Hand-over note, after visiting the regional flood and fire service

They need a remote-controlled, amphibious wheeled robot that drives into flooded garages, underpasses and ponds and pumps them out, or feeds a fire engine. Today crews wade in with portable pumps, often in the dark. The service buys for its member brigades: 50 machines a year.

**Pumping**
- 200 L/s at 5 m total head, for five hours on one filling.
- Must still draw, at reduced flow, from 300 mm of water.
- Their discharge hoses have Storz 205 couplings. A full line can drag on its coupling with 3.9 kN.

**Getting there**
- Trailer space: 2.4 m long, 1.75 m wide, 1.75 m high. At most 1,350 kg with full tanks.
- Clears 120 mm of rubble and kerb. 8 km/h on the road.
- Climbs a 25 degree bank, and holds itself there if radio or power fails.
- Floats with full tanks, with at least 100 mm of hull above the water. Must float off a 15 degree ramp.
- Pulls 4.8 kN on a line from its front, to haul gear or help itself out.
- If it dies, crews must be able to drag it out from either end.

**Power and control**
- A 25 kW diesel, the class their workshops service. 12 V electrics, like their vehicles.
- Driven by sight from up to 200 m.

**Conditions**
Outdoors, in dirty flood water with silt and floating rubbish. It is hosed down afterwards and may then stand for weeks. Brigade mechanics do the upkeep, so they want ordinary spare parts and good access.

**Cost**
They compare us with a trailer pump plus crew. We need a production cost of about €40,000 at this volume, with little money sunk in tooling.

**Design reasoning**

**1. What the brief turns into**

I size for 1,350 kg.
- Bank: if the rear wheels carry the whole climb, each needs 1,350 × 9.81 × sin 25° × 0.3 / 2 = 840 N m on a 600 mm tyre.
- Skid turn: 4 kN on a wheel, with 0.8 of that sideways at the ground.
- Dead machine, brakes closed: 13.2 kN × (sin 25° + 0.8 cos 25°) = 15 kN, so 8 kN on each of two tow lugs.

**2. Two water streams, not one**

One 190 mm bore would carry 200 L/s at 7 m/s, which throws away 2.5 m of head. Two bores run at 3.5 m/s and lose a quarter of that. So there are two axial pumps, each with its own outlet. A centrifugal pump suits more head and less flow.

**3. Oil carries the power**

At 12 V, 22 kW would be 1,800 A. Shafts to four wheels and two moving pumps would need many wet seals and joints. Instead the diesel turns a tandem variable oil pump, limited to 22.5 kW; 2.5 kW remains for fan and alternator.

At 100 L/s the blades of each pump need about 30 N m and should lift 6.3 m. A 10 cm³ piston motor in the stream gives 32 N m, 38 at peak. Shaft power is 2 × 30 × 283 rad/s = 17 kW; motor, line and oil-pump losses bring the draw to about 22.3 kW. Full pumping therefore leaves nothing for driving.

The impeller has four blades and runs with 0.7 mm of tip gap. Five vanes behind it straighten the flow and hold the 7205 bearings' housing.

**4. Intakes that go down to the puddle**

Fixed strainers would either stay 220 mm above the ground or scrape on every kerb. I hang both pumps on a cradle that swings down 20 degrees. The strainers then reach within 18 mm of the ground and are covered from about 260 mm of water.

The pins lie on a line through both pump axes, so hose pull hardly turns the cradle. A 32/16 cylinder raises it: 603 mm² × 14 MPa = 8.4 kN, on an arm of 113 mm raised and 127 mm lowered. That gives about 950 N m before losses, against some 300 N m for full pumps. A 30 bar relief on the lowering side lets the strainers ride up over obstacles.

**5. A hull that floats round a tunnel**

The pumps and hoses lie in a wet tunnel 690 mm wide between two keels. Engine, tanks and main valves stand above its roof, 500 mm up. At 840 mm of draught the displacement is roughly 0.58 m³ in the central hull, 0.17 in the keels, 0.30 in the side bodies and pods, and 0.19 in the tyres: 1.24 m³.

A moulded plastic hull needs tooling and still needs steel at every load point. Aluminium saves mass that the brief doesn't ask for. The cost aim decides for S235 sheet, 3 mm for most of the skin and 4 mm for floor and side walls.

**6. Wheels without steering**

Steered wheels would swing about 100 mm toward the hull at 30 degrees. Skid steering needs only 35 mm beside each tyre, for its bulge, its sideways shift and mud.

- Motor: each wheel has a 250 cm³ orbital motor, 700 N m rated and 860 at peak. No reducer is needed: 90 L/min shared by four gives about 88 rpm, or 10 km/h.
- Brake: springs close it at 1,000 N m when pressure goes.
- Axle: the skid case bends it with 4 kN × 47 mm + 3.2 kN × 300 mm = 1,150 N m. With drive torque the 50/40 section sees about 190 MPa, against 600 MPa of yield in 42CrMo4. Notch and fatigue at the bearing's shoulder must be worked out before release.
- Bearings: two 32010 tapered rollers, their load centres about 85 mm apart. The outer takes about 17.5 kN radially, against some 61 kN dynamic.
- Hull: 8 mm doublers spread the wheel's moment into floor and keel.

**7. Where hoses and ropes pull**

Each outlet takes 3.9 kN, 213 mm from a tunnel wall: 830 N m. The 10 mm outlet plate alone would yield at its holes, so an 80 × 30 × 3 beam stands behind it. Bending gives it 71 MPa; the pull acts 141 mm lower and twists it too, about 105 MPa together.

The line pull comes from a bought 12 V winch: 202 N m on a drum of 42 mm radius is 4.8 kN at its surface. Its 5 mm bracket alone would reach about 350 MPa above the bolts, so it gets a gusset.

**8. Heat, oil lines and wiring**

The fan must carry off about 27 kW. At 0.65 m³/s the air warms by some 37 K. Sheet baffles keep it from circling back to the intake.

Work lines are DN12 and DN10, the suction is DN40. Hoses to the pumps lie with slack over the cradle. The battery lead is 50 mm² behind a 300 A fuse. Most looms run high in the hull. The antenna stands on the sloping bow, ahead of the steel cover. The stop button cuts valves and fuel through a contactor, without the processor.

**9. How each family is made**

- Skin, lugs, hatches and cover: laser-cut, then bent and welded where needed. No dies, and changes cost little. Bends stay straight, and corners become seams.
- Frame: sawn tube with rivet nuts.
- Wheel seats, 200 a year: sand-cast ductile iron, then turned. Axles: drop-forged, turned and broached.
- Impellers, 100 a year: investment-cast stainless, because the blades twist. The gate sits on the hub.
- Casings, shafts and outlets: turned. Manifold and control box: milled.
- Wheel pads are trued, and pump bearing seats bored, after welding.
- Bought: engine, oil pump, motors, valves, coolers, wheels, bearings, seals, winch, lamps and Storz couplings.

**10. Order of assembly, and service**

1. Weld the hull, true the wheel pads, paint.
2. Build four wheel units on the bench and bolt them in from outside.
3. Fit outlets and lift cylinder. Build both pumps on the bench, each shaft seal going on before its motor, while an anvil can still back the shaft. Bolt them to the cradle, hang it and draw the delivery hoses through.
4. Fit shelves and valves, then tanks, engine, coolers and battery from above.
5. Fit controls, winch, hatches and wheels.
6. Pin on the cover with its struts and latches.

The cover opens 40 degrees for daily checks. Strainers unbolt from the stern; the same screws hold the pumps. Deck and keel hatches reach the corners, and each side has a plug for leak tests.

**11. Check against the brief**

- Space: met, 2,152 × 1,555 × 1,562 mm.
- Mass: 1,080 kg dry plus about 120 kg of fuel and oil is 1,200 kg. Met on paper; to be weighed.
- Clearance: met, 150 mm with the pumps raised.
- 200 L/s at 5 m: the blades' 6.3 m leaves 1.3 m for losses in strainer, vanes and hose, and the power limit leaves 0.2 kW. Not shown until those losses are worked out; to be tested. The blades come close to stall near 12 m.
- 300 mm of water: strainers covered; swirl and air intake to be tested.
- Five hours: 25 kW at 0.25 kg/kWh burns about 37 L of a 60 L tank. Met on paper.
- Storz 205: met. Hose pull: beam at about 105 MPa; to be tested with the welded joint.
- 8 km/h: 10 calculated; to be tested.
- 25 degrees: 840 N m lies just within the motors' peak, not their rating, and soft ground adds to it. If the front wheels can't share enough of it, larger wheel motors are needed. To be tested. Holding: 1,000 N m of brake against 840, given grip; the stop on lost radio is to be tested.
- Floating: I estimate 6 degrees of trim by the stern, so 1,090 − 840 − 986 × tan 6° leaves about 145 mm. At 1,350 kg about 105 remains, too close for an estimate; trim must be calculated from weighed masses. To be tested.
- 15 degree ramp: estimated good to 19 stern first; steeper ones must be entered bow first. To be tested.
- Line pull: with 5 mm rope, 4.8 kN on the first layer asks 4.8 × 44.5 = 214 N m, between the winch's 202 rated and 240 peak. Its rated torque gives 4.5 kN: missed as a steady pull. A 79 mm drum or a stronger winch must cure that. Winch and bracket to be pull-tested.
- Dragging out: lugs at both ends; to be tested. The closed brakes make it a hard drag, about 15 kN up the bank. A hand pump to open them, and a bypass round the counterbalance valves that also hold the motors, aren't in the model yet and must be added.
- 25 kW diesel and 12 V: met. Radio at 200 m, and sight by its lamps in the dark: to be tested.
- Silt, wash-down and upkeep: paint, sealed units and catalogue bearings, seals and screws serve them; wear and rust to be tested. Floating rubbish: the strainers' holes are 18 mm at most; clogging to be tested.
- €40,000: not costed. Sheet steel, bought units and few castings serve it. Parts and tooling (sand pattern, forging dies, wax mould) must be priced.

Beyond the changes named above, three weak spots of the concept stay open: the low stern, until its trim is known; the power fully used while pumping, until the service says whether it must drive meanwhile; and the narrow room beside the tyres, until tried in mud.

design.py (build123d, millimetres) builds the pieces and their assembly, and ends with product, the parts list, where each made piece names the folder of its shop programs. Its other words: bodies: what moves as one, the first standing still; joins: how the copies of a body hold; joints: a tree, each at 0 in the pose drawn; stops: copies that meet at the end of a range; loops: pins that close a linkage; couples: gears, screws, belts and cables; rolls: how it runs on the floor; cables: drawn only; order: each copy with the way it comes from, and how far; show: about six seconds of the product at work; along: threaded on before the wire is fixed; slings: cloth or cord fast to two bodies; bends: pressed aside as the other moves; yearly: how many are made in a year; spec: the ratings, loads, sizes and flows of such a product; drives: what moves each axis. Part 1 of 5:

FILE: design.py
"""Amphibious drainage and firefighting robot: 25 kW diesel, four hydraulic wheels, two axial pumps, 200 L/s.

The bow with the winch lies toward -x and the left side toward -y. Hull and cover plates are drawn about the
hull's datum, on the ground midway between the wheels; all other pieces about their own seat or axis.
"""

from functools import cache
from math import atan2, cos, degrees, hypot, pi, radians, sin, sqrt, tan

from build123d import *


LEFT, RIGHT = SIDES = (-1, 1)
X, Y, Z = Vector(1, 0, 0), Vector(0, 1, 0), Vector(0, 0, 1)
CUT = Mode.SUBTRACT
CLEAR = {3: 3.4, 4: 4.5, 5: 5.5, 6: 6.6, 8: 9, 10: 11, 12: 13.5}
PITCH = {3: 0.5, 4: 0.7, 5: 0.8, 6: 1, 8: 1.25, 10: 1.5, 12: 1.75, 16: 2}
RIVET_NUT = {5: 7, 6: 9, 8: 11, 10: 13}  # the hole for each thread

# Sheet and plate
WALL_T, SKIN_T, COVER_T, GASKET_T, FLANGE_T, LUG_T, PAD_T, NAME_T = 4, 3, 2, 1.5, 6, 8, 12, 1
WET_FLANGE_T, WET_THREAD = 15, 8.5  # rings with blind threads, for covers under the water line
OUTLET_PLATE_T, BAFFLE_T, SHIELD_T, FOAM_T, STRIP_T = 10, 1.5, 1, 4, 5

# Central hull
NOSE_X, TAIL_X, HULL_Y, TUNNEL_Y = -890, 900, 490, 345
KEEL_Z, KNEE_Z, FLOOR_Z, BROW_Z, RIM_Z = 150, 335, 500, 905, 1090
STERN_Y, STERN_Z, STERN_RAKE = 275, 845, 0.4
SCOOP_Z, SCOOP_TOP_Y, SCOOP_FOOT_Y, SCOOP_END_X, SCOOP_END_Y = 670, 235, 465, -720, 200
SCOOP_FOLDS = [(-880, 630), (-858, 592), (-826, 558), (-782, 528)]
PLUG_AT, PLUG_THREAD = (345, 450), (22, 1.5)
BAY_Y, BAY_Z = HULL_Y - WALL_T, FLOOR_Z + WALL_T

# Side bodies
SIDE_Y, DECK_Y, DECK_Z, DECK_X, CHINE_Z = 770, 715, 1040, -735, 935
ARCH_Z, ARCH_Y, FRONT_ARCH_Z, REAR_ARCH_Z = 670, 598, 890, 790
CHEEK_X, CHEEK_Y, CHEEK_Z, JOWL_X = -730, 680, 850, -840
POD_X, POD_HIP_X, POD_HIP_Z, POD_FOOT_X, POD_SHIFT = 350, 286, 305, 160, HULL_Y + SIDE_Y - SKIN_T

# Cover, roof and silencer guard
COVER_Z, EAVE_Z, LID_Z, EAVE = 1095, 1255, 1288, 30
COVER_X, COVER_NOSE_Y, HOOD_X, HOOD_Y, WAIST_X, WAIST_Y = -820, 475, (-665, -172), 625, -35, 550
ROOF_Z, ROOF_Y, ROOF_X, ROOF_FRONT, ROOF_TOE_X, ROOF_REAR = 1365, 517, (-38, 795), (-115, 430), -135, (890, 275)
VENT_Z, VENT_SKIRT_Z, VENT_X, VENT_TOP_X, VENT_Y, VENT_TOP_Y = 1417, 1383, (-35, 545), (15, 503), 420, 340
VENT_RAIL, GUARD_Y, GUARD_LIP_Z = (548, 12, 6), 250, 1465
GUARD = [(246, VENT_Z), (254, 1518), (290, 1562), (406, 1562), (476, 1507), (485, VENT_Z)]
SILENCER_X, SILENCER_Z, SILENCER_D = 360, 1452, 130
HINGE_X, HINGE_Y, HINGE_Z, HINGE_PLATE_T, COVER_OPEN = 1026, 215, 1088, 5, 40
LATCH_X, LATCH_Y, LATCH_Z, KEEPER_Z, LATCH_STRETCH = -627, 650, 1064, 1156, 6

# Wheels
AXLE_X, TYRE_R, WIDTH, LUGS = 645, 300, 1555, 28
TYRE_ROOM = 35  # between sidewall and hull, for the tyre's bulge, its shift in a skid turn, and mud
TYRE_W = WIDTH / 2 - HULL_Y - TYRE_ROOM
TRACK_Y = (WIDTH - TYRE_W) / 2
STUD_PCD, BEAD_R, BEAD_Y = 114.3, 114, 108  # 5 x 4.5 inch studs, 9 x 8.5 inch rim
WELL_D, WELL_L = 114, 61  # the wheel motors' ends reach through the tunnel walls into wells

# Frame tubes, tanks, engine and valves
TUBE, TUBE_T, RAIL, RAIL_T, BEARER = 40, 3, 30, 3, (60, 120, 4)
CROSS_X, COOLER_X, BUFFER_X, BUFFER_H, RAIL_X, RAIL_LENGTH = (100, 500), (720, 780), -560, 20, 95, 1510
FRAME_Z, HOSE_WAY_X, PORT_PITCH = BAY_Z + TUBE, 46, 40
CORE, CORE_Z, RADIATOR_HALF = (500, 440), 914, 32
BAFFLE_X, BAFFLE_Z, PARTITION_X = COOLER_X[1] + RADIATOR_HALF + 3.5, 1186, 540
DRAIN_X, KEEL_PLUG = (-44, 464, 750, 807.5, 880), (430, 174)  # each bay between the frame's tubes drains into the keels
TANK_X, TANK_Y, TANK_L, TANK_W, FUEL_H, OIL_H, TANK_T = -310, 280, 560, 320, 350, 460, 2  # 60 and 80 litres
ENGINE_X, CRANK_Z, MOUNT_X, MOUNT_Y, MOUNT_H = 60, 790, (200, 520), 240, 40
MANIFOLD_L, MANIFOLD_W, MANIFOLD_H, VALVE_PITCH = 360, 70, 115, 42
BOX_L, BOX_W, BOX_H, BOX_WALL, BOX_EAR, BOARD = 240, 146, 54, 10, 20, (190, 110, 1.6)
BATTERY, BATTERY_PAD_T, STRUT_Y, STRUT_FOOT, STRUT_HEAD = (315, 175, 190), 3, 440, (780, 900), (330, 1236)

# Water pumps and outlets
PUMP_X, PUMP_Y, PUMP_Z, OUTLET_Z, PUMP_FLANGE, PUMP_PCD = 820, 132, 325, 280, 256, 234
CASING_D, CASING_BORE, TIP_BORE, CASING_L, HUB_D, TIP_GAP, BLADES = 203, 190, 193, 400, 100, 0.7, 4
STRAINER_D, STRAINER_L, HOSE_D, HOSE_GRIP, HOSE_SEAT = 210, 120, 203, 60, (197, 16, 44)  # DN200 (8 inch) hose

# Pump lift: it swings about a line through both pumps' axes, so that the hoses neither turn it nor change their length
PIVOT_X, PIVOT_Z, PIVOT_D, CRADLE_D, CRADLE_Z, LIFT = 345, PUMP_Z, 25, 45, 450, 20
CYLINDER_FOOT, CYLINDER_HEAD, CYLINDER_PIN_D = (46, 450), (290, 440), 16


# ---------------------------------------------------------------- Features


def on(point, z=Z, x=None):
    """A place from its origin, its z axis and, where it matters, its x axis."""
    return Location(Plane(point, x_dir=x, z_dir=z))


def spot(place, x=0, y=0, z=0):
    return (place * Pos(x, y, z)).position


def way(place, direction=Z):
    return spot(place, *direction) - spot(place)


def grid(xs, ys, z=0):
    return [Pos(x, y, z) for x in xs for y in ys]


def row(pitch, count, middle=0):
    return [middle + pitch * (k - (count - 1) / 2) for k in range(count)]


def border(xs, ys, z=0):
    return [Pos(x, y, z) for x in xs for y in ys if x in (xs[0], xs[-1]) or y in (ys[0], ys[-1])]


def circle(d, count, z=0, start=0):
    return [Rot(Z=start + 360 * k / count) * Pos(d / 2, 0, z) for k in range(count)]


def each(places, inner):
    """A pattern repeated at several places."""
    return [p * q for p in places for q in (inner if isinstance(inner, list) else [inner])]


def up(places, z):
    return each(places, Pos(0, 0, z))


def under(places, depth=0):
    """The same places, on the far face of a wall and looking the other way."""
    return each(places, Pos(0, 0, -depth) * Rot(X=180))


def sided(points, side):
    return [(p[0], side * p[1], *p[2:]) for p in points]


def both(half):
    """An outline from its right half."""
    return half + sided(half[::-1], LEFT)


def between(a, b, axis, value):
    """The point of the line from a to b at which one coordinate has this value."""
    return tuple(p + (q - p) * (value - a[axis]) / (b[axis] - a[axis]) for p, q in zip(a, b))


def shape(points, r=0, inset=0):
    with BuildSketch() as sketch:
        Polygon(*(points if normal(points).Z > 0 else points[::-1]), align=None)
        if inset:
            offset(amount=-inset, kind=Kind.INTERSECTION)
        if r:
            fillet(sketch.vertices(), r)
    return sketch.sketch


def oblong(length, width, r=0):
    with BuildSketch() as sketch:
        if 2 * r == min(length, width):
            SlotOverall(max(length, width), 2 * r, rotation=90 * (width > length))
        elif r:
            RectangleRounded(length, width, r)
        else:
            Rectangle(length, width)
    return sketch.sketch


def hexagon(across):
    with BuildSketch() as sketch:
        RegularPolygon(across / 2, 6, major_radius=False)
    return sketch.sketch


def ear(first, second, r, hole):
    """A lug round the origin: from its two root corners, counter-clockwise, tangent to an eye."""
    with BuildSketch() as sketch:
        touch = []
        for (x, y), hand in ((second, 1), (first, -1)):
            angle = atan2(y, x) + hand * atan2(sqrt(x * x + y * y - r * r), r)
            touch.append((r * cos(angle), r * sin(angle)))
        Polygon(first, second, *touch, align=None)
        Circle(r)
        if hole:
            Circle(hole / 2, mode=CUT)
    return sketch.sketch


def pad(sketch, z0, z1, places=(Pos(),), mode=Mode.ADD):
    """Extrudes a sketch between two heights, at each place."""
    add([Solid.extrude(p * Pos(0, 0, z0) * f, way(p) * (z1 - z0)) for p in places for f in sketch.faces()], mode=mode)


def windows(sketch, places, depth=6):
    pad(sketch, -depth, depth, places, CUT)


def holes(d, places, depth=6):
    with Locations(*places):
        Hole(d / 2, depth)


def block(xs, ys, zs, r=0, mode=Mode.ADD):
    pad(oblong(abs(xs[1] - xs[0]), abs(ys[1] - ys[0]), r), *zs, [Pos(sum(xs) / 2, sum(ys) / 2)], mode)


def rod(d, start, end, mode=Mode.ADD):
    span = Vector(end) - Vector(start)
    add(Solid.make_cylinder(d / 2, span.length, Plane(start, z_dir=span)), mode=mode)


def bevelled(profile):
    """The corners (diameter, z) of a turned profile; a third number chamfers that corner."""
    corners = []
    for k, (d, z, *size) in enumerate(profile):
        for d1, z1, *_ in (profile[k - 1], profile[(k + 1) % len(profile)]) if size else ():
            share = size[0] / hypot((d1 - d) / 2, z1 - z)
            corners.append((d + (d1 - d) * share, z + (z1 - z) * share))
        corners += [] if size else [(d, z)]
    return corners


def section(outside, bore=None):
    return bevelled(outside + (bore or [(0, outside[0][1]), (0, outside[-1][1])])[::-1])


def turned(outside, bore=None, place=Pos(), mode=Mode.ADD):
    """Revolves the section between an outer and an inner profile, both listed with z rising."""
    sketch = Plane.XZ * shape([(d / 2, z) for d, z in section(outside, bore)])
    revolve(place * sketch, Axis(spot(place), way(place)), mode=mode)


def ring(d, bore, z0, z1, place=Pos(), mode=Mode.ADD):
    turned([(d, z0), (d, z1)], [(bore, z0), (bore, z1)], place, mode)


def rim_of(facet):
    return list(zip(facet, facet[1:] + facet[:1]))


def normal(facet):
    return sum((Vector(a).cross(Vector(b)) for a, b in rim_of(facet)), Vector()).normalized()


def set_back(facet, backs):
    """A flat outline with each edge moved inward by its own amount."""
    n = normal(facet)
    lines = [(a + n.cross((b - a).normalized()) * back, (b - a).normalized()) for (a, b), back in zip(rim_of(facet), backs)]
    return [p + u * ((q - p).cross(v).dot(n) / u.cross(v).dot(n)) for (p, u), (q, v) in zip(lines[-1:] + lines, lines)]


def folded(t, facets, inside, butts=(), radius=1):
    """Sheet metal from its outer facets; the inside radius is given in thicknesses.

    Each facet is bent from the first earlier one with which it shares an edge; other shared edges are corner seams.
    inside is a point behind the first facet. Edges that lie on a facet in butts stop at that plate's back, for a weld.
    """
    facets, bends = [[Vector(p) for p in facet] for facet in facets], []
    has = lambda facet, a, b: any(a == p and b == q for p, q in rim_of(facet))
    if normal(facets[0]).dot(Vector(inside) - facets[0][0]) > 0:
        facets[0].reverse()
    for k, facet in enumerate(facets[1:], 1):
        parent, a, b = next((j, a, b) for j in range(k) for a, b in rim_of(facets[j]) if has(facet, a, b) or has(facet, b, a))
        if has(facet, a, b):
            facet.reverse()
        bends.append((parent, k, a, b))

    def turn(one, other, a, b):
        return atan2(normal(one).cross(normal(other)).dot((b - a).normalized()), normal(one).dot(normal(other)))

    def back(k, a, b):
        for j, other in enumerate(facets):
            if has(other, b, a):
                half = tan(turn(facets[k], other, a, b) / 2)
                return max((radius + 1) * half, -radius * half) * t if any({j, k} == {m, n} for m, n, *_ in bends) else max(half, 0) * t + 0.2
        inward = normal(facets[k]).cross((b - a).normalized())
        for other in butts:
            n, middle = normal(other), sum(map(Vector, other), Vector()) / len(other)
            if max(abs((p - middle).dot(n)) for p in (a, b)) < 0.01:
                sine, cosine = abs(inward.dot(n)), sqrt(max(1 - inward.dot(n) ** 2, 0))
                return t * sine if inward.dot(n) * normal(facets[k]).dot(n) < 1e-6 else t * (1 + cosine) / sine
        return 0

    flats = [set_back(f, [back(k, a, b) for a, b in rim_of(f)]) for k, f in enumerate(facets)]
    solids = [Solid.extrude(Face(Wire.make_polygon(f)), normal(f) * -t) for f in flats]
    for j, k, a, b in bends:
        along, n, angle = (b - a).normalized(), normal(facets[j]), turn(facets[j], facets[k], a, b)
        ends = [[(flats[m][facets[m].index(p)] - a).dot(along) for m in (j, k)] for p in (a, b)]
        relief = [t / 2 * (sum(p in facet for facet in facets) > 2) for p in (a, b)]
        start, end = max(ends[0]) + relief[0], min(ends[1]) - relief[1]
        root = flats[j][facets[j].index(a)] + along * (start - ends[0][0])
        strip = Face(Wire.make_polygon([root, root + along * (end - start), root + along * (end - start) - n * t, root - n * t]))
        axis = Axis(root - n * (radius + 1) * t, along) if angle > 0 else Axis(root + n * radius * t, -along)
        solids.append(Solid.revolve(strip, abs(degrees(angle)), axis))
    add(solids)


def turned_over(facet, t):
    """Where a flat plate of the right side lies on the left side."""
    a, b, n = Vector(facet[0]), Vector(facet[1]), normal(facet)
    n = n if n.Y > 0 else -n
    left = lambda v: Vector(v.X, -v.Y, v.Z)
    return on(left(a - n * t), -left(n), left(b - a)) * on(a, n, b - a).inverse()


# ---------------------------------------------------------------- The skin: facets of the right side


def stern_x(y):
    return TAIL_X + STERN_RAKE * (HULL_Y - y)


def on_stern(y, z):
    return stern_x(y), y, z


def brow_x(z):
    return between((NOSE_X, BROW_Z), (DECK_X, DECK_Z), 1, z)[0]


def cheek_y(x):
    return between((NOSE_X, CHEEK_Y), (CHEEK_X, SIDE_Y), 0, x)[1]


def across(profile, y0, y1):
    """The facets of a side profile (x, z) between two widths."""
    return [[(a[0], y0, a[1]), (b[0], y0, b[1]), (b[0], y1, b[1]), (a[0], y1, a[1])] for a, b in zip(profile, profile[1:])]


def skirt(lower, z0, upper, z1):
    """The facets between two plan outlines (x, y) at two heights."""
    return [[(*a, z0), (*b, z0), (*d, z1), (*c, z1)] for a, b, c, d in zip(lower, lower[1:], upper, upper[1:])]


STERN_X, MIDSHIPS = stern_x(STERN_Y), (0, 0, 800)
KEEL_LINE = [(NOSE_X, KNEE_Z), (NOSE_X + KNEE_Z - KEEL_Z, KEEL_Z), (TAIL_X - KNEE_Z + KEEL_Z, KEEL_Z), (TAIL_X, KNEE_Z)]
POD_LINE = [(-POD_X, ARCH_Z), (-POD_HIP_X, POD_HIP_Z), (-POD_FOOT_X, KEEL_Z), (POD_FOOT_X, KEEL_Z), (POD_HIP_X, POD_HIP_Z), (POD_X, ARCH_Z)]

# Corners of the nose. The peak is where brow, chamfer and cheek meet.
DECK_NOSE, CHINE_NOSE, ARCH_NOSE = (DECK_X, DECK_Y, DECK_Z), (CHEEK_X, SIDE_Y, CHINE_Z), (CHEEK_X, SIDE_Y, FRONT_ARCH_Z)
CHEEK_TOP, CHEEK_FOOT = (NOSE_X, CHEEK_Y, BROW_Z), (NOSE_X, CHEEK_Y, CHEEK_Z)
PEAK = between(*[(x, y, z, y - cheek_y(x)) for x, y, z in (DECK_NOSE, (brow_x(CHINE_Z), SIDE_Y, CHINE_Z))], 3, 0)[:3]
JOWL_FOOT = (JOWL_X, ARCH_Y, ARCH_Z)
JOWL_TOP = between(JOWL_FOOT, (JOWL_X, SIDE_Y, FRONT_ARCH_Z), 1, cheek_y(JOWL_X))
CHIN = (NOSE_X, CHEEK_Y - (CHEEK_Z - ARCH_Z) * (SIDE_Y - ARCH_Y) / (FRONT_ARCH_Z - ARCH_Z), ARCH_Z)

BOW = both([CHEEK_TOP, CHEEK_FOOT, CHIN, (NOSE_X, HULL_Y, ARCH_Z), (NOSE_X, HULL_Y, FLOOR_Z), (NOSE_X, SCOOP_FOOT_Y, FLOOR_Z),
            (NOSE_X, SCOOP_FOOT_Y, BAY_Z), (NOSE_X, SCOOP_TOP_Y, SCOOP_Z)])
BROW = both([CHEEK_TOP, PEAK, DECK_NOSE, (DECK_X, HULL_Y, DECK_Z), (brow_x(RIM_Z), HULL_Y, RIM_Z)])
CHEEK = [PEAK, CHEEK_TOP, CHEEK_FOOT, JOWL_TOP, ARCH_NOSE, CHINE_NOSE]
JOWL = [CHEEK_FOOT, CHIN, JOWL_FOOT, JOWL_TOP]
DECK = [(DECK_X, HULL_Y, DECK_Z), DECK_NOSE, on_stern(DECK_Y, DECK_Z), on_stern(HULL_Y, DECK_Z)]
CHAMFER = [DECK_NOSE, PEAK, CHINE_NOSE, on_stern(SIDE_Y, CHINE_Z), on_stern(DECK_Y, DECK_Z)]
FLANK = [CHINE_NOSE, ARCH_NOSE, *[(x, SIDE_Y, z) for x, z in [(-POD_X, FRONT_ARCH_Z), *POD_LINE, (POD_X, REAR_ARCH_Z)]],
         on_stern(SIDE_Y, REAR_ARCH_Z), on_stern(SIDE_Y, CHINE_Z)]
QUARTER = [on_stern(y, z) for y, z in [(STERN_Y, STERN_Z), (STERN_Y, RIM_Z), (HULL_Y, RIM_Z), (HULL_Y, DECK_Z), (DECK_Y, DECK_Z),
                                       (SIDE_Y, CHINE_Z), (SIDE_Y, REAR_ARCH_Z), (ARCH_Y, ARCH_Z), (HULL_Y, ARCH_Z), (HULL_Y, FLOOR_Z)]]

# The scoop is bent in steps; each fold runs across its top and on down its sides to the floor
SCOOP_LINE = [(NOSE_X, SCOOP_Z), *SCOOP_FOLDS, (SCOOP_END_X, BAY_Z)]
SCOOP_SEAM = [(x, between((SCOOP_TOP_Y, SCOOP_Z), (SCOOP_END_Y, BAY_Z), 1, z)[0], z) for x, z in SCOOP_LINE]
SCOOP_FOOT = [(x, between((SCOOP_FOOT_Y, SCOOP_Z), (SCOOP_END_Y, BAY_Z), 1, z)[0], BAY_Z) for x, z in SCOOP_LINE]

COVER_PLAN = both([(COVER_X, COVER_NOSE_Y), (HOOD_X[0], HOOD_Y), (HOOD_X[1], HOOD_Y), (WAIST_X, WAIST_Y),
                   (stern_x(WAIST_Y), WAIST_Y), (STERN_X, STERN_Y)])
LID_PLAN = [(p.X, p.Y) for p in set_back([Vector(p) for p in COVER_PLAN], [EAVE] * len(COVER_PLAN))]
FORE, AFT = range(-4, 4), range(3, 9)  # the corners of each half of the cover


def band(corners):
    plan = [COVER_PLAN[k] for k in corners]
    return skirt(plan, COVER_Z, plan, EAVE_Z)


def flank(side, x, y, z):
    """A place on an upright side face, looking outward, with its y axis up."""
    return on((x, side * y, z), Y * side, X * -side)


def on_slope(side, low, high, x, z):
    """A place at height z on a lengthwise slope from low to high (y, z), looking outward."""
    return on((x, side * between(low, high, 1, z)[0], z), (0, side * (high[1] - low[1]), low[0] - high[0]), X)


def on_chamfer(side, x, z=1008):
    return on_slope(side, (SIDE_Y, CHINE_Z), (DECK_Y, DECK_Z), x, z)


def on_brow(y, z):
    return on((brow_x(z), y, z), (BROW_Z - DECK_Z, 0, DECK_X - NOSE_X), -Y)


def upright(y=0):
    """The side elevation as a sketch plane at this y; its z axis points to the left."""
    return on((0, y, 0), -Y, X)


# Seats of what is screwed to the skin
LID_T = GASKET_T + SKIN_T
PANELS = [flank(s, 0, SIDE_Y, 0) for s in SIDES]
PANEL_TOP, PANEL_HIP, PANEL_REBATE, PANEL_OPENING = (316, 640), (258, 312), 38, 54
PANEL_HOLES = [*grid(row(PANEL_TOP[0] * 2 / 5, 6), [PANEL_TOP[1]]), *grid(row(404, 2), [245]), *grid(row(146, 3), [176]),
               *[Pos(hand * (PANEL_TOP[0] + (PANEL_HIP[0] - PANEL_TOP[0]) * k / n), PANEL_TOP[1] + (PANEL_HIP[1] - PANEL_TOP[1]) * k / n)
                 for hand, n in ((-1, 3), (1, 4)) for k in range(1, n + 1)]]
DECK_HATCH, KEEL_HATCH, DASH = (255, 190), (132, 210), (600, 200)
DECK_HATCHES = [Pos(x, s * 602, DECK_Z) for s in SIDES for x in (-448, 555)]
DECK_HATCH_HOLES = border(row(75, 4), row(82, 3))
KEEL_HATCHES = [on((x - end * (KNEE_Z - KEEL_Z) / 2, s * (HULL_Y + TUNNEL_Y) / 2, (KNEE_Z + KEEL_Z) / 2), (end, 0, -1), Y)
                for s in SIDES for x, end in ((NOSE_X, -1), (TAIL_X, 1))]
KEEL_HATCH_HOLES = border(row(54, 3), row(62, 4))
DASH_SEAT, ISOLATOR = on_brow(0, 1010), on_brow(370, 1030)
ANTENNA = on_brow(-400, 950)  # ahead of the steel cover and toward the operator
DASH_HOLES = border(row(144, 5), row(88, 3))
SIDE_LAMPS, LAMP, LAMP_HOLES = [on_chamfer(s, x) for s in SIDES for x in (-633, 612)], (116, 32), grid(row(102, 2), [0])
BILGE_PORTS = [on_chamfer(s, -463, 1005) for s in SIDES]
FRONT_SLOPE, REAR_SLOPE = [((ARCH_Y, ARCH_Z), (SIDE_Y, z)) for z in (FRONT_ARCH_Z, REAR_ARCH_Z)]
SHELF_SEATS = [(LEFT, FRONT_SLOPE, (-714, -608), (784, 862)), (LEFT, REAR_SLOPE, (490, 685), (718, 755)),
               (RIGHT, FRONT_SLOPE, (-653, -567), (802, 840)), (RIGHT, REAR_SLOPE, (457, 652), (718, 755))]  # the screws' x and z
SHELF_SCREWS = [on_slope(s, *slope, x, z) for s, slope, xs, zs in SHELF_SEATS for x in xs for z in zs]
EARTH_BAR, EARTH_HOLES = on_slope(RIGHT, *REAR_SLOPE, 407, 723), grid([0], row(108, 2))
ARCH_SCREWS = SHELF_SCREWS + each([EARTH_BAR], EARTH_HOLES)
TEST_PLUGS = [flank(s, PLUG_AT[0], HULL_Y, PLUG_AT[1]) for s in SIDES]
KEEL_PLUGS = [flank(-s, KEEL_PLUG[0], -TUNNEL_Y, KEEL_PLUG[1]) for s in SIDES]
TOOL_PORTS = [on((NOSE_X, s * 400, z), -X, Y) for z in (828, 750, 672) for s in SIDES]
WINCH_SEAT, WINCH_FOOT, WINCH_BOLT_HOLES = Pos(-965, 0, 865), on((NOSE_X, 0, 808), -X, Y), grid(row(160, 2), row(52, 2))
WINCH_BOLTS = each([WINCH_FOOT], WINCH_BOLT_HOLES)
HINGE_LEAVES = [on((HINGE_X, s * HINGE_Y, HINGE_Z), Y * hand, X) for hand in (-1, 1) for s in SIDES]  # hull, then cover
HINGE_PLATES = each(HINGE_LEAVES, on((STERN_X - HINGE_X, -52, 0), X, Z))
HINGE_HOLES = grid(row(72, 2), row(44, 2))
NAME_PLATE, NAME_HOLES = on((STERN_X, 0, 1020), X, Y), grid(row(130, 2), row(82, 2))
LATCHES = [on((LATCH_X, s * LATCH_Y, LATCH_Z), Z, X * s) for s in SIDES]
LATCH_HOLES = grid(row(36, 2), [30], DECK_Z - LATCH_Z)
KEEPERS, KEEPER_HOLES = [flank(s, LATCH_X, HOOD_Y, KEEPER_Z) for s in SIDES], grid(row(26, 2), [14])
LIGHT_BARS = [on((COVER_X + 26, 0, COVER_Z + SKIN_T), Z, -X), Pos(924, 0, LID_Z)]
LIGHT_HOLES = grid([0], row(376, 2))
ROOF_SCREWS = under(grid(row(240, 4, 380), row(2 * ROOF_Y - 40, 2), LID_Z), COVER_T)
VENT_SCREWS = [flank(s, x, VENT_Y, ROOF_Z + 6) for s in SIDES for x in (-10, 20, 490, 520)]
WHEEL_PADS = [on((x, s * HULL_Y, TYRE_R), Y * s, Z) for s in SIDES for x in (-AXLE_X, AXLE_X)]
WELLS = under(WHEEL_PADS, HULL_Y - TUNNEL_Y)
PIVOT = on((PIVOT_X, 0, PIVOT_Z), -Y, X)


# ---------------------------------------------------------------- Hull plating


def make_floor():
    """The tunnel's roof and the engine bay's floor."""
    mouth = [(x - 5, y) for x, y, _ in (*SCOOP_FOOT[:1:-1], between(*SCOOP_FOOT[1:3], 1, TUNNEL_Y))]
    keels = row(HULL_Y + TUNNEL_Y - 1, 2)
    with BuildPart() as part:
        pad(shape(both([*mouth, (NOSE_X + SKIN_T, TUNNEL_Y), (NOSE_X + SKIN_T, BAY_Y), (TAIL_X - SKIN_T, BAY_Y)])), FLOOR_Z, BAY_Z)
        windows(oblong(60, 100, 15), grid([-700, HOSE_WAY_X, 610], keels, FLOOR_Z))  # hose ways and drains into the keels
        windows(oblong(14, 80, 7), grid(DRAIN_X, keels, FLOOR_Z))
        holes(20.5, BULKHEADS)
    return part.part


def make_side_wall():
    gap, top = 0.3, RIM_Z + SKIN_T  # root gap at the raked quarter
    outline = [*KEEL_LINE[:3], (TAIL_X - gap, KNEE_Z - gap), (TAIL_X - gap, top), (brow_x(top), top), (NOSE_X, BROW_Z)]
    with BuildPart() as part:
        pad(shape(outline, 4, SKIN_T), 0, WALL_T)
        windows(shape([(-POD_HIP_X, FLOOR_Z), *POD_LINE[1:-1], (POD_HIP_X, FLOOR_Z)], 20, 35), [Pos()])  # way into the pod
        for x, length in ((-550, 400), (595, 290)):
            block(row(length, 2, x), (ARCH_Z + 5, 960), (0, WALL_T), 30, CUT)  # ways into the side bodies, which drain over their sills
        holes(20, grid([NOSE_X + 25, TAIL_X - 25], [ARCH_Z + 15]))  # limber holes of the side bodies and the pod
        windows(oblong(40, 40, 15), grid(row(240, 2), [KEEL_Z + SKIN_T]))
        holes(140, grid([-AXLE_X, AXLE_X], [TYRE_R]))
        holes(PLUG_THREAD[0] + 0.5, [Pos(*PLUG_AT)])
    return part.part


def make_tunnel_wall():
    with BuildPart() as part:
        pad(shape([(NOSE_X, FLOOR_Z + SKIN_T), *KEEL_LINE, (TAIL_X, FLOOR_Z + SKIN_T)], 0, SKIN_T), 0, SKIN_T)
        fillet(part.edges().filter_by(Axis.Z).sort_by(Axis.Y)[:4], 4)
        holes(WELL_D - 2 * SKIN_T, grid([-AXLE_X, AXLE_X], [TYRE_R]))
        holes(PLUG_THREAD[0] + 0.5, [Pos(*KEEL_PLUG)])
    return part.part


def pipe(d, t, x0, x1):
    with BuildPart() as part:
        ring(d, d - 2 * t, x0, x1, on((0, 0, 0), X, Y))
    return part.part


def make_motor_well():
    return pipe(WELL_D, SKIN_T, 0, WELL_L)


def make_well_end():
    return flat(disc(WELL_D), SKIN_T)


def make_keel():
    with BuildPart() as part:
        folded(SKIN_T, across([(NOSE_X, FLOOR_Z), *KEEL_LINE, (TAIL_X, FLOOR_Z)], TUNNEL_Y, HULL_Y), MIDSHIPS)
        windows(oblong(KEEL_HATCH[0] - 48, KEEL_HATCH[1] - 48, 10), KEEL_HATCHES[2:])
        holes(5.8, each(KEEL_HATCHES[2:], KEEL_HATCH_HOLES))
    return part.part


def make_bow():
    with BuildPart() as part:
        folded(SKIN_T, [BOW, BROW], MIDSHIPS)
        windows(oblong(DASH[0] - 48, DASH[1] - 48, 10), [DASH_SEAT])
        holes(5.8, each([DASH_SEAT], DASH_HOLES))
        holes(22.5, TOOL_PORTS)
        holes(52.5, [ISOLATOR])
        holes(CLEAR[10], WINCH_BOLTS)
        holes(20.5, [*WINCH_GLANDS, ANTENNA])
    return part.part


def make_scoop():
    """The recess in the bow that gives room to couple the hoses."""
    with BuildPart() as part:
        folded(SKIN_T, [both([a, b]) for a, b in zip(SCOOP_SEAM, SCOOP_SEAM[1:])], MIDSHIPS, [BOW])
    return part.part


def make_right_scoop_side():
    *facets, tip = [list(corners) for corners in zip(SCOOP_SEAM, SCOOP_FOOT, SCOOP_FOOT[1:], SCOOP_SEAM[1:])]
    with BuildPart() as part:
        folded(SKIN_T, [*facets, tip[:3]], MIDSHIPS, [BOW])
    return part.part


def make_left_scoop_side():
    return mirrored(make_right_scoop_side())


def make_stern():
    knuckle = on_stern(STERN_Y, STERN_Z)
    with BuildPart() as part:
        folded(SKIN_T, [both([knuckle, on_stern(HULL_Y, FLOOR_Z)]), both([on_stern(STERN_Y, RIM_Z), knuckle])], MIDSHIPS,
               [sided(QUARTER, s) for s in SIDES])
        holes(CLEAR[8], each(HINGE_PLATES[:2], HINGE_HOLES))
        holes(3, each([NAME_PLATE], NAME_HOLES))
    return part.part


def make_quarter():
    with BuildPart() as part:
        folded(SKIN_T, [QUARTER], MIDSHIPS)
    return part.part


def side_body(side):
    """Deck, chamfer and flank in one sheet."""
    with BuildPart() as part:
        folded(SKIN_T, [sided(f, side) for f in (FLANK, CHAMFER, DECK)], MIDSHIPS, [sided(f, side) for f in (BROW, CHEEK, QUARTER)], radius=3)
        windows(shape(POD_LINE, 20, PANEL_REBATE), PANELS)
        holes(7, each(PANELS, PANEL_HOLES))
        windows(oblong(DECK_HATCH[0] - 54, DECK_HATCH[1] - 50, 10), DECK_HATCHES)
        holes(5.8, each(DECK_HATCHES, DECK_HATCH_HOLES))
        holes(RIVET_NUT[5], each(LATCHES, LATCH_HOLES))
        holes(3, each(SIDE_LAMPS, LAMP_HOLES))
        holes(9, SIDE_LAMPS)
        holes(33.5, BILGE_PORTS)
    return part.part


def make_left_side_body():
    return side_body(LEFT)


def make_right_side_body():
    return side_body(RIGHT)


def mirrored(piece):
    with BuildPart() as part:
        add(piece)
        mirror(about=Plane.XZ, mode=Mode.REPLACE)
    return part.part


def make_right_cheek():
    with BuildPart() as part:
        folded(SKIN_T, [CHEEK, JOWL], MIDSHIPS, [BOW, BROW])
    return part.part


def make_left_cheek():
    return mirrored(make_right_cheek())


def arch(side, facets, butts):
    with BuildPart() as part:
        folded(SKIN_T, [sided(f, side) for f in facets], MIDSHIPS, [sided(f, side) for f in butts])
        holes(CLEAR[6], ARCH_SCREWS)
    return part.part


ARCH_HEEL = (-POD_X, ARCH_Y, ARCH_Z)
FRONT_ARCH = ([[ARCH_NOSE, JOWL_TOP, JOWL_FOOT, ARCH_HEEL, (-POD_X, SIDE_Y, FRONT_ARCH_Z)],
               [(NOSE_X, HULL_Y, ARCH_Z), CHIN, JOWL_FOOT, ARCH_HEEL, (-POD_X, HULL_Y, ARCH_Z)]], [FLANK, CHEEK, JOWL, BOW])
REAR_ARCH = ([[(POD_X, ARCH_Y, ARCH_Z), on_stern(ARCH_Y, ARCH_Z), on_stern(y, z), (POD_X, y, z)]
              for y, z in ((SIDE_Y, REAR_ARCH_Z), (HULL_Y, ARCH_Z))], [FLANK, QUARTER])


def make_left_front_arch():
    return arch(LEFT, *FRONT_ARCH)


def make_right_front_arch():
    return arch(RIGHT, *FRONT_ARCH)


def make_left_rear_arch():
    return arch(LEFT, *REAR_ARCH)


def make_right_rear_arch():
    return arch(RIGHT, *REAR_ARCH)


def make_pod_half():
    """Half of the float between the wheels; it runs up inside the side body as a bulkhead."""
    with BuildPart() as part:
        folded(SKIN_T, across([(-POD_X, FRONT_ARCH_Z + 10), *POD_LINE[:3], (0, KEEL_Z)], HULL_Y, SIDE_Y - SKIN_T), MIDSHIPS)
    return part.part


def flat(outline, t, *bores, opening=None):
    """A flat piece: its outline, an opening, and holes as (diameter, places)."""
    with BuildPart() as part:
        pad(outline, 0, t)
        if opening:
            windows(opening, [Pos()], t)
        for d, places in bores:
            holes(d, places, t)
    return part.part


def make_side_panel():
    return flat(shape(POD_LINE, 35, 2), SKIN_T, (7, PANEL_HOLES))


def make_panel_gasket():
    """Closed-cell EPDM foam, glued to the flange inside the skin's edge. The panel lands on the skin and squeezes it from 4 to 3"""
    return flat(shape(POD_LINE, 20, PANEL_REBATE + 1), FOAM_T, opening=shape(POD_LINE, 20, PANEL_OPENING - 1))


PANEL_FLANGE = shape(POD_LINE, 20, 18), shape(POD_LINE, 20, PANEL_OPENING)
KEEL_FLANGE = oblong(*KEEL_HATCH, 10), oblong(KEEL_HATCH[0] - 44, KEEL_HATCH[1] - 44, 10)


def wet_flange(outline, opening, d, places):
    """A ring that is seal-welded behind the plating; its threads are blind, so that no screw lets water past the gasket"""
    with BuildPart() as part:
        add(flat(outline, WET_FLANGE_T, opening=opening))
        tapped(d, WET_THREAD, each(places, Pos(0, 0, WET_FLANGE_T)))
    return part.part


def make_panel_flange():
    return wet_flange(*PANEL_FLANGE, 6, PANEL_HOLES)


def make_keel_flange():
    return wet_flange(*KEEL_FLANGE, 5, KEEL_HATCH_HOLES)


def make_deck_flange():
    # Tapped ring under the deck
    return flat(oblong(*DECK_HATCH, 15), FLANGE_T, (5, DECK_HATCH_HOLES), opening=oblong(DECK_HATCH[0] - 50, DECK_HATCH[1] - 46, 10))


def make_dash_flange():
    # Tapped ring behind the brow
    return flat(oblong(*DASH, 12), FLANGE_T, (5, DASH_HOLES), opening=oblong(DASH[0] - 44, DASH[1] - 44, 10))


def make_deck_hatch():
    return flat(oblong(*DECK_HATCH, 15), SKIN_T, (5.8, DECK_HATCH_HOLES))


def make_deck_gasket():
    return flat(oblong(*DECK_HATCH, 15), GASKET_T, (5.8, DECK_HATCH_HOLES), opening=oblong(DECK_HATCH[0] - 54, DECK_HATCH[1] - 50, 10))


def make_keel_hatch():
    return flat(oblong(*KEEL_HATCH, 10), SKIN_T, (5.8, KEEL_HATCH_HOLES))


def make_keel_gasket():
    return flat(oblong(*KEEL_HATCH, 10), GASKET_T, (5.8, KEEL_HATCH_HOLES), opening=oblong(KEEL_HATCH[0] - 48, KEEL_HATCH[1] - 48, 10))


def make_test_plug():
    with BuildPart() as part:
        turned([*shank(PLUG_THREAD[0], 14), (34, 0), (34, 6, 1.5)])
        pad(hexagon(10), 0, 6, mode=CUT)
    return part.part


def make_name_plate():
    return flat(oblong(145, 96, 4), NAME_T, (3.6, NAME_HOLES))


def make_lifting_lug():
    return flat(ear((-50, -38), (22, -38), 17, 13), LUG_T)


def make_tow_lug():
    return flat(ear((-30, -35), (55, -35), 22, 18), LUG_T)


# ---------------------------------------------------------------- Cover


def make_front_band():
    slanted = shape([(-82, -27), (66, -27), (82, 27), (-66, 27)], 2)
    with BuildPart() as part:
        folded(COVER_T, band(FORE), (-400, 0, EAVE_Z))
        windows(slanted, each([upright()], grid([-541, -329], [1216])), HOOD_Y + 1)
        for s in SIDES:
            windows(shape([(s * 200, 1187), (s * 370, 1187), (s * 370, 1243), (s * 260, 1243)], 2), [on((COVER_X, 0, 0), X, Y)])
        windows(oblong(330, 38, 4), [on((COVER_X, 0, COVER_Z + SKIN_T + 26), X, Y)])
        holes(CLEAR[5], each(KEEPERS, KEEPER_HOLES))
    return part.part


def make_rear_band():
    with BuildPart() as part:
        folded(COVER_T, band(AFT), (400, 0, EAVE_Z))
        holes(20, each([upright()], grid(row(50, 3, 71) + row(50, 3, 422), [1144, 1204])), WAIST_Y + 1)
        holes(CLEAR[8], each(HINGE_PLATES[2:], HINGE_HOLES))
    return part.part


def lid(corners):
    top = [LID_PLAN[k] for k in corners]
    folded(COVER_T, [[(*p, LID_Z) for p in top], *skirt([COVER_PLAN[k] for k in corners], EAVE_Z, top, LID_Z)], MIDSHIPS, band(corners), 3)


def make_front_lid():
    with BuildPart() as part:
        lid(FORE)
    return part.part


def make_rear_lid():
    with BuildPart() as part:
        lid(AFT)
        for half in ([(0, 435), (PARTITION_X - 15, 435)], [(PARTITION_X + 15, 435), (800, 435), (870, 270)]):
            windows(shape(both(half), 20), [Pos(0, 0, LID_Z)])  # openings under the roof housing, for fresh and for hot air
        holes(CLEAR[6], ROOF_SCREWS)
        holes(CLEAR[5], each(LIGHT_BARS[1:], LIGHT_HOLES))
        holes(16, [LIGHT_BARS[1]])
    return part.part


def make_roof_housing():
    toe = between((ROOF_X[0], ROOF_Y), ROOF_FRONT, 0, ROOF_TOE_X)
    plan = [(ROOF_X[0], ROOF_Y), (ROOF_X[1], ROOF_Y), ROOF_REAR]
    top, foot = both([(*p, ROOF_Z) for p in (ROOF_FRONT, *plan)]), both([(*toe, LID_Z + 0.6), *[(*p, LID_Z) for p in plan]])
    flange = [*foot[1:3], (ROOF_X[1] - 20, ROOF_Y - 30, LID_Z), (ROOF_X[0] + 20, ROOF_Y - 30, LID_Z)]
    with BuildPart() as part:
        folded(COVER_T, [top, *[[*low, *high[::-1]] for low, high in zip(rim_of(foot), rim_of(top))], *[sided(flange, s) for s in SIDES]],
               MIDSHIPS, radius=2)
        windows(oblong(179, 29, 2), each([upright()], grid(row(265, 3, 376), [1326])), ROOF_Y + 1)
        windows(oblong(18, 74, 9), grid(row(46, 5, 682), row(98, 10), ROOF_Z) + grid([820], row(98, 8), ROOF_Z))
        windows(oblong(530, 780, 20), [Pos(sum(VENT_X) / 2, 0, ROOF_Z)])  # opening under the vent plate
        holes(CLEAR[5], ROOF_SCREWS)
    return part.part


def make_vent_plate():
    tops = [(x, VENT_TOP_Y, VENT_Z) for x in VENT_TOP_X]
    feet = [(x, VENT_Y, ROOF_Z + 1.5) for x in VENT_X]
    knees = [(between(top, foot, 2, VENT_SKIRT_Z)[0], VENT_Y, VENT_SKIRT_Z) for top, foot in zip(tops, feet)]
    with BuildPart() as part:
        folded(COVER_T, [both(tops), *[sided(f, s) for f in (tops + knees[::-1], knees + feet[::-1]) for s in SIDES],
                         *[both(list(end)) for end in zip(tops, knees, feet)]], MIDSHIPS, radius=3)
        slope = (VENT_Y, VENT_SKIRT_Z), (VENT_TOP_Y, VENT_Z)
        windows(oblong(9, 62, 4.5), [on_slope(s, *slope, x, (VENT_SKIRT_Z + VENT_Z) / 2) for s in SIDES for x in row(20, 24, 259)], 3)
        windows(oblong(22, 108, 11), grid(row(50, 4, 118), row(168, 4), VENT_Z))
        windows(oblong(230, 2 * GUARD_Y - 24, 8), [Pos(337, 0, VENT_Z)])
        holes(CLEAR[4], VENT_SCREWS)
    return part.part


def make_vent_rail():
    # Bar on the roof that takes the vent plate's screws
    with BuildPart() as part:
        pad(oblong(*VENT_RAIL[:2]), -VENT_RAIL[2], 0)
        holes(4, grid([spot(p).X - sum(VENT_X) / 2 for p in VENT_SCREWS[:4]], [0]))
    return part.part


def on_guard(k, share):
    """A place on the guard's face k, at a share of the way from its front edge."""
    a, b = [Vector(x, 0, z) for x, z in GUARD[k:k + 2]]
    return on(a + (b - a) * share, (b - a).cross(Y), Y)


def make_guard():
    with BuildPart() as part:
        folded(COVER_T, across([between(*GUARD[:2], 1, GUARD_LIP_Z), *GUARD[1:-1], between(*GUARD[-2:], 1, VENT_Z + 0.2)],
                               -GUARD_Y, GUARD_Y), (SILENCER_X, 0, SILENCER_Z), radius=2)
        holes(34, each([on_guard(2, 0.26), on_guard(2, 0.74), on_guard(3, 0.5), on_guard(4, 0.45)], grid(row(69, 7), [0])), 3)
        windows(shape([(-18, -13), (38, -13), (18, 13), (-38, 13)], 2), each([on_guard(0, 0.74)], grid(row(74, 6), [0])), 3)
    return part.part


def make_guard_end():
    with BuildPart() as part:
        pad(shape([between(*GUARD[:2], 1, VENT_Z - COVER_T), *GUARD[1:-1], between(*GUARD[-2:], 1, VENT_Z - COVER_T)], 4, COVER_T), 0, COVER_T)
        holes(34, each([Pos(SILENCER_X + 4, SILENCER_Z - 16)], [Rot(Z=a) * Pos(95, 0) for a in row(34.5, 5, 80)]))
        windows(ear((-36, -30), (72, -30), 35, 0), [Pos(SILENCER_X - 10, SILENCER_Z + 5)])
    return part.part


# ---------------------------------------------------------------- Air baffles
# The fan draws fresh air in under the cover's skirt and through its front openings, and blows it through both coolers into the stern.
# Three baffles close the way back, so that the hot air leaves by the slots at the rear of the roof.

BAFFLE_GROMMETS = [on((BAFFLE_X, -400, 900), -X, Y), on((PARTITION_X, -425, 1266), -X, Y)]
BAFFLE_LIP = 20


def make_air_baffle():
    """Stands behind the radiator; its ears reach over the hull's rim to the cover's band."""
    wide, under_rail = WAIST_Y - COVER_T - 4, RIM_Z - RAIL - 1
    half = [(BAY_Y, BAY_Z), (BAY_Y, under_rail), (BAY_Y - RAIL - 1, under_rail), (BAY_Y - RAIL - 1, RIM_Z + 1), (wide, RIM_Z + 1), (wide, BAFFLE_Z)]
    with BuildPart() as part:
        folded(BAFFLE_T, [both([(BAFFLE_X, y, z) for y, z in half]), *across([(BAFFLE_X, BAFFLE_Z), (BAFFLE_X + BAFFLE_LIP, BAFFLE_Z)], -wide, wide)],
               (TAIL_X, 0, CORE_Z))
        windows(oblong(CORE[0] - 16, CORE[1], 6), [RADIATOR_SEAL])
        holes(16, BAFFLE_GROMMETS[:1])
    return part.part


RADIATOR_SEAL = on((BAFFLE_X, 0, CORE_Z), -X, Y)


def make_radiator_seal():
    return flat(oblong(CORE[0] + 14, CORE[1] + 30, 6), STRIP_T, opening=oblong(CORE[0] - 16, CORE[1], 6))

def make_cover_baffle():
    """Roofs the coolers and rises to the lid, round the cover's rails."""
    wide, low, knee, top = WAIST_Y - COVER_T, BAFFLE_Z + 4, 1232, LID_Z - COVER_T
    rail = STRUT_Y + 5, STRUT_Y + 7 + RAIL
    half = [(wide, knee), (wide, EAVE_Z - 4), (wide - EAVE - 2, top), (rail[1], top), *[(y, top - RAIL - 1) for y in rail[::-1]], (rail[0], top)]
    with BuildPart() as part:
        folded(BAFFLE_T, [*across([(BAFFLE_X + BAFFLE_LIP, low), (PARTITION_X + 170, low), (PARTITION_X, knee)], -wide, wide),
                          both([(PARTITION_X, y, z) for y, z in half])], (TAIL_X, 0, LID_Z))
        holes(16, BAFFLE_GROMMETS[1:])
        holes(16, [Pos(spot(p).X, spot(p).Y, low) for p in ROOF_SCREWS[-2:]])  # ways for a key to the roof's last screws
    return part.part


def make_roof_baffle():
    wide, high = ROOF_Y - COVER_T, ROOF_Z - COVER_T - LID_Z
    return flat(shape(both([(0.5, wide - 32), (7, wide - 32), (7, wide), (high - 5, wide), (high, wide - 5)])), BAFFLE_T)


# ---------------------------------------------------------------- Tyre and rim, bought as one wheel


@cache
def make_tyre():
    """24 inch tubeless amphibious tyre. Each lug is straight across the crown and swept back over both shoulders."""
    w, rib, crown, sweep = TYRE_W / 2, 215, TYRE_R - 20, 69
    tread = [(TYRE_R, 50), (294, 75), (278, 97), (253, 114), (rib + 8, w - 3), (rib + 4, w - 13), (258, 86), (crown - 5, 45)]
    carcass = [(crown, 33), (crown - 3, 56), (269, 78), (256, 96), (238, 111), (rib + 2, w - 6), (rib, w), (rib - 4, w), (rib - 6, w - 3),
               (185, w - 2), (160, w - 6), (157, w - 4), (133, w - 8), (131, BEAD_Y), (BEAD_R, BEAD_Y), (BEAD_R, BEAD_Y - 14),
               (150, w - 16), (rib - 10, w - 14), (250, 83), (crown - 10, 41)]
    chevron = shape(both([(5.5, 43), (sweep + 7, w + 10), (sweep - 7, w + 10), (-5.5, 47)]))
    with BuildPart() as part:
        pad(chevron, rib - 20, TYRE_R + 1, each(circle(0, LUGS), on((0, 0, 0), X, Y)))
        revolve(Plane.XZ * shape(both(tread)), Axis.Z, mode=Mode.INTERSECT)
        revolve(Plane.XZ * shape(both(carcass)), Axis.Z)
    return part.part


def make_rim():
    """Pressed steel 9 inch rim with a deep dish; z = 0 is the tyre's middle."""
    lip, well, t = 2 * BEAD_R + 28, 2 * BEAD_R - 30, 3
    outside = [(well, 33), (2 * BEAD_R - 8, 50), (2 * BEAD_R - 8, 76), (2 * BEAD_R, 82), (2 * BEAD_R, BEAD_Y), (lip, BEAD_Y), (lip + 2, BEAD_Y + 10)]
    bore = [(d - 2 * t, z + 1) for d, z in outside[:4]] + [(2 * BEAD_R - 2 * t, BEAD_Y + t), (lip - 8, BEAD_Y + t), (lip - 4, BEAD_Y + 10)]
    with BuildPart() as part:
        turned(sided(outside[::-1], -1) + outside, sided(bore[::-1], -1) + bore)
        turned([(well - t, DISC_Z), (well - t, DISC_Z + 14)], [(68.5, DISC_Z), (68.5, DISC_Z + 4), (160, DISC_Z + 4), (well - 12, DISC_Z + 14)])
        holes(13, circle(STUD_PCD, 5, DISC_Z))
        rod(9, (-101, 0, 42), (-82, 0, 68))  # tyre valve
    return part.part


# ---------------------------------------------------------------- Standard parts


def shank(d, length):
    return [(d, -length, min(0.6, d / 8)), (d, 0)]


@cache
def make_button_screw(d, length):
    head, high, key = {3: (5.7, 1.65, 2), 4: (7.6, 2.2, 2.5), 5: (9.5, 2.75, 3), 6: (10.5, 3.3, 4), 8: (14, 4.4, 5)}[d]
    with BuildPart() as part:
        turned([*shank(d, length), (head, 0), (head, 0.15 * high), (0.8 * head, 0.6 * high), (1.25 * key, high)])
        pad(hexagon(key), 0.4 * high, high, mode=CUT)
    return part.part


@cache
def make_cap_screw(d, length):
    head, key = {3: (5.5, 2.5), 4: (7, 3), 5: (8.5, 4), 6: (10, 5), 8: (13, 6), 10: (16, 8), 12: (18, 10)}[d]
    with BuildPart() as part:
        turned([*shank(d, length), (head, 0), (head, d, d / 10)])
        pad(hexagon(key), 0.45 * d, d, mode=CUT)
    return part.part


def make_set_screw(d, length):
    with BuildPart() as part:
        turned([(d, -length, 1.25), (d, 0)])
        pad(hexagon(d / 2), -5, 0, mode=CUT)
    return part.part


@cache
def make_nut(d, flats, high):
    with BuildPart() as part:
        pad(hexagon(flats), 0, high)
        holes(d, [Pos()], high)
    return part.part


@cache
def make_rivet_nut(d, wall):
    """As set in a wall of this thickness; its small head sinks into the hole's edge"""
    body, end = RIVET_NUT[d], -wall - 2 - d
    return revolved([(body, end, 0.4), (body, -wall - 2), (body + 3, -wall - 2, 0.6), (body + 3, -wall), (body, -wall), (body, 0)],
                    [(d, end), (d, -wall - 2), (d + 0.8, -wall - 1.5), (d + 0.8, 0)])


def make_lock_nut():
    with BuildPart() as part:
        pad(hexagon(16), 0, 8.4)
        turned([(15, 8.4), (12.8, 11.4)])
        holes(10, [Pos()], 12)
    return part.part


@cache
def make_dome_nut(d):
    with BuildPart() as part:
        pad(hexagon(1.5 * d), 0, 0.8 * d)
        turned([(1.4 * d, 0.8 * d), (1.4 * d, 1.4 * d), (1.1 * d, 1.75 * d), (0.5 * d, 1.98 * d)])
        holes(d, [Pos()], 1.2 * d)
    return part.part


@cache
def make_ring(d, bore, width):
    with BuildPart() as part:
        ring(d, bore, 0, width)
    return part.part


@cache
def make_slotted_nut(d, outside, width):
    with BuildPart() as part:
        turned([(outside, 0, (outside - d) / 4.5), (outside, width)], [(d, 0), (d, width)])
        windows(oblong(5, 6), circle(outside, 4), width)
    return part.part


@cache
def make_clevis_pin(d, grip, groove):
    with BuildPart() as part:
        turned([(d - 0.06, -grip - 5, 1), (d - 0.06, -grip - 1.4), (groove, -grip - 1.4), (groove, -grip), (d - 0.06, -grip),
                (d - 0.06, 0), (d + 8, 0), (d + 8, 4, 1)])
    return part.part


@cache
def make_e_clip(groove, outside, t):
    with BuildPart() as part:
        ring(outside, groove, 0, t)
        block((0, outside), (-0.41 * groove, 0.41 * groove), (0, t), mode=CUT)
    return part.part


def make_shoulder_screw():
    with BuildPart() as part:
        turned([(8, -13, 0.6), (8, 0), (9.96, 0), (9.96, 12), (16, 12), (16, 19, 0.8)])
        pad(hexagon(5), 15, 19, mode=CUT)
    return part.part


def fitting(thread, reach, flats, profile, bore=0):
    """A screw-in fitting: its thread toward -z, a hexagon on z = 0 and a round body above."""
    with BuildPart() as part:
        turned([*shank(thread, reach), (profile[0][0], 0.5), *profile])
        pad(hexagon(flats), 0, profile[0][1])
        if bore:
            holes(bore, [Pos()], 200)
    return part.part


def make_adapter(thread):
    return fitting(thread, 10, thread + 4, [(thread - 1, 9), (thread - 1, 26, 2)], thread - 7)


def make_gland():
    return fitting(20, 10, 24, [(19, 5), (19, 10), (23, 10), (23, 26, 4)], 12)


# ---------------------------------------------------------------- Frame and what is welded to it


def tube(length, wide, high, t, *bores):
    """A hollow section along x, with the middle of its top face at the origin; bores are (diameter, places) in one wall."""
    with BuildPart() as part:
        ends = [on((0, 0, -high / 2), X, Y)]
        pad(oblong(wide, high, t + 1), -length / 2, length / 2, ends)
        windows(oblong(wide - 2 * t, high - 2 * t, 1), ends, length)
        for d, places in bores:
            holes(d, places)
    return part.part


TANK_FEET = TANK_L + 44
TANKS, TANK_HOLES = [Pos(TANK_X, s * TANK_Y, FRAME_Z + WALL_T) for s in SIDES], grid(row(TANK_FEET, 2), row(200, 2))
COOLER_HOLES = grid([0], row(560, 2))
TANK_BEARER_X, TANK_BEARER_HOLES = row(TANK_FEET, 2, TANK_X), grid(sorted({spot(p).Y for p in each(TANKS, TANK_HOLES)}), [0])
RAIL_Y, BEARER_Z = BAY_Y - RAIL / 2, FRAME_Z + BEARER[1]
MANIFOLD = Pos(290, BAY_Y - PAD_T - MANIFOLD_W / 2, 905)
MANIFOLD_HOLES = grid(row(6 * VALVE_PITCH, 2), [-15, -71])
DISTRIBUTOR, DISTRIBUTOR_HOLES = on((spot(MANIFOLD).X, BAY_Y - RAIL, RIM_Z - RAIL / 2), -Y, X), grid(row(350, 2), [0])
PAD_HOLES, UNIT_HOLES = grid(row(84, 2), [0]), grid(row(106, 2), [0])
BATTERY_SEAT, STRAP_HOLES = Pos(sum(CROSS_X) / 2, -365, FRAME_Z + SKIN_T), grid(row(BATTERY[0] + 32, 2), [0])
UNIT_SIZES = [(70, 42), (84, 62), (76, 56), (56, 66)]  # radio, fuse box, winch contactor, stop contactor
SHELF_UNITS = [Pos(x, s * 586, z) for s in SIDES for x, z in ((-460, 765), (587.5, 705))]


def make_cross_member():
    return tube(2 * BAY_Y, TUBE, TUBE, TUBE_T)


def make_tank_bearer():
    return tube(2 * BAY_Y, TUBE, TUBE, TUBE_T, (RIVET_NUT[8], TANK_BEARER_HOLES))


def make_cooler_bearer():
    return tube(2 * BAY_Y, TUBE, TUBE, TUBE_T, (RIVET_NUT[8], each([Rot(Z=90)], COOLER_HOLES)))


def make_engine_bearer():
    return tube(560, *BEARER, (RIVET_NUT[10], grid(row(MOUNT_X[1] - MOUNT_X[0], 2), [0])))


def make_left_rim_rail():
    return tube(RAIL_LENGTH, RAIL, RAIL, RAIL_T, (RIVET_NUT[6], [Pos(BUFFER_X - RAIL_X, 0)]))


def make_right_rim_rail():
    return tube(RAIL_LENGTH, RAIL, RAIL, RAIL_T, (RIVET_NUT[6], [Pos(BUFFER_X - RAIL_X, 0)]),
                (RIVET_NUT[5], each([Pos(-RAIL_X, -RAIL_Y, -RIM_Z) * DISTRIBUTOR], DISTRIBUTOR_HOLES)))


def make_cover_rail():
    return tube(RAIL_LENGTH, RAIL, RAIL, RAIL_T)


def make_cover_bar():
    return tube(2 * (HOOD_Y - COVER_T), RAIL, RAIL, RAIL_T)
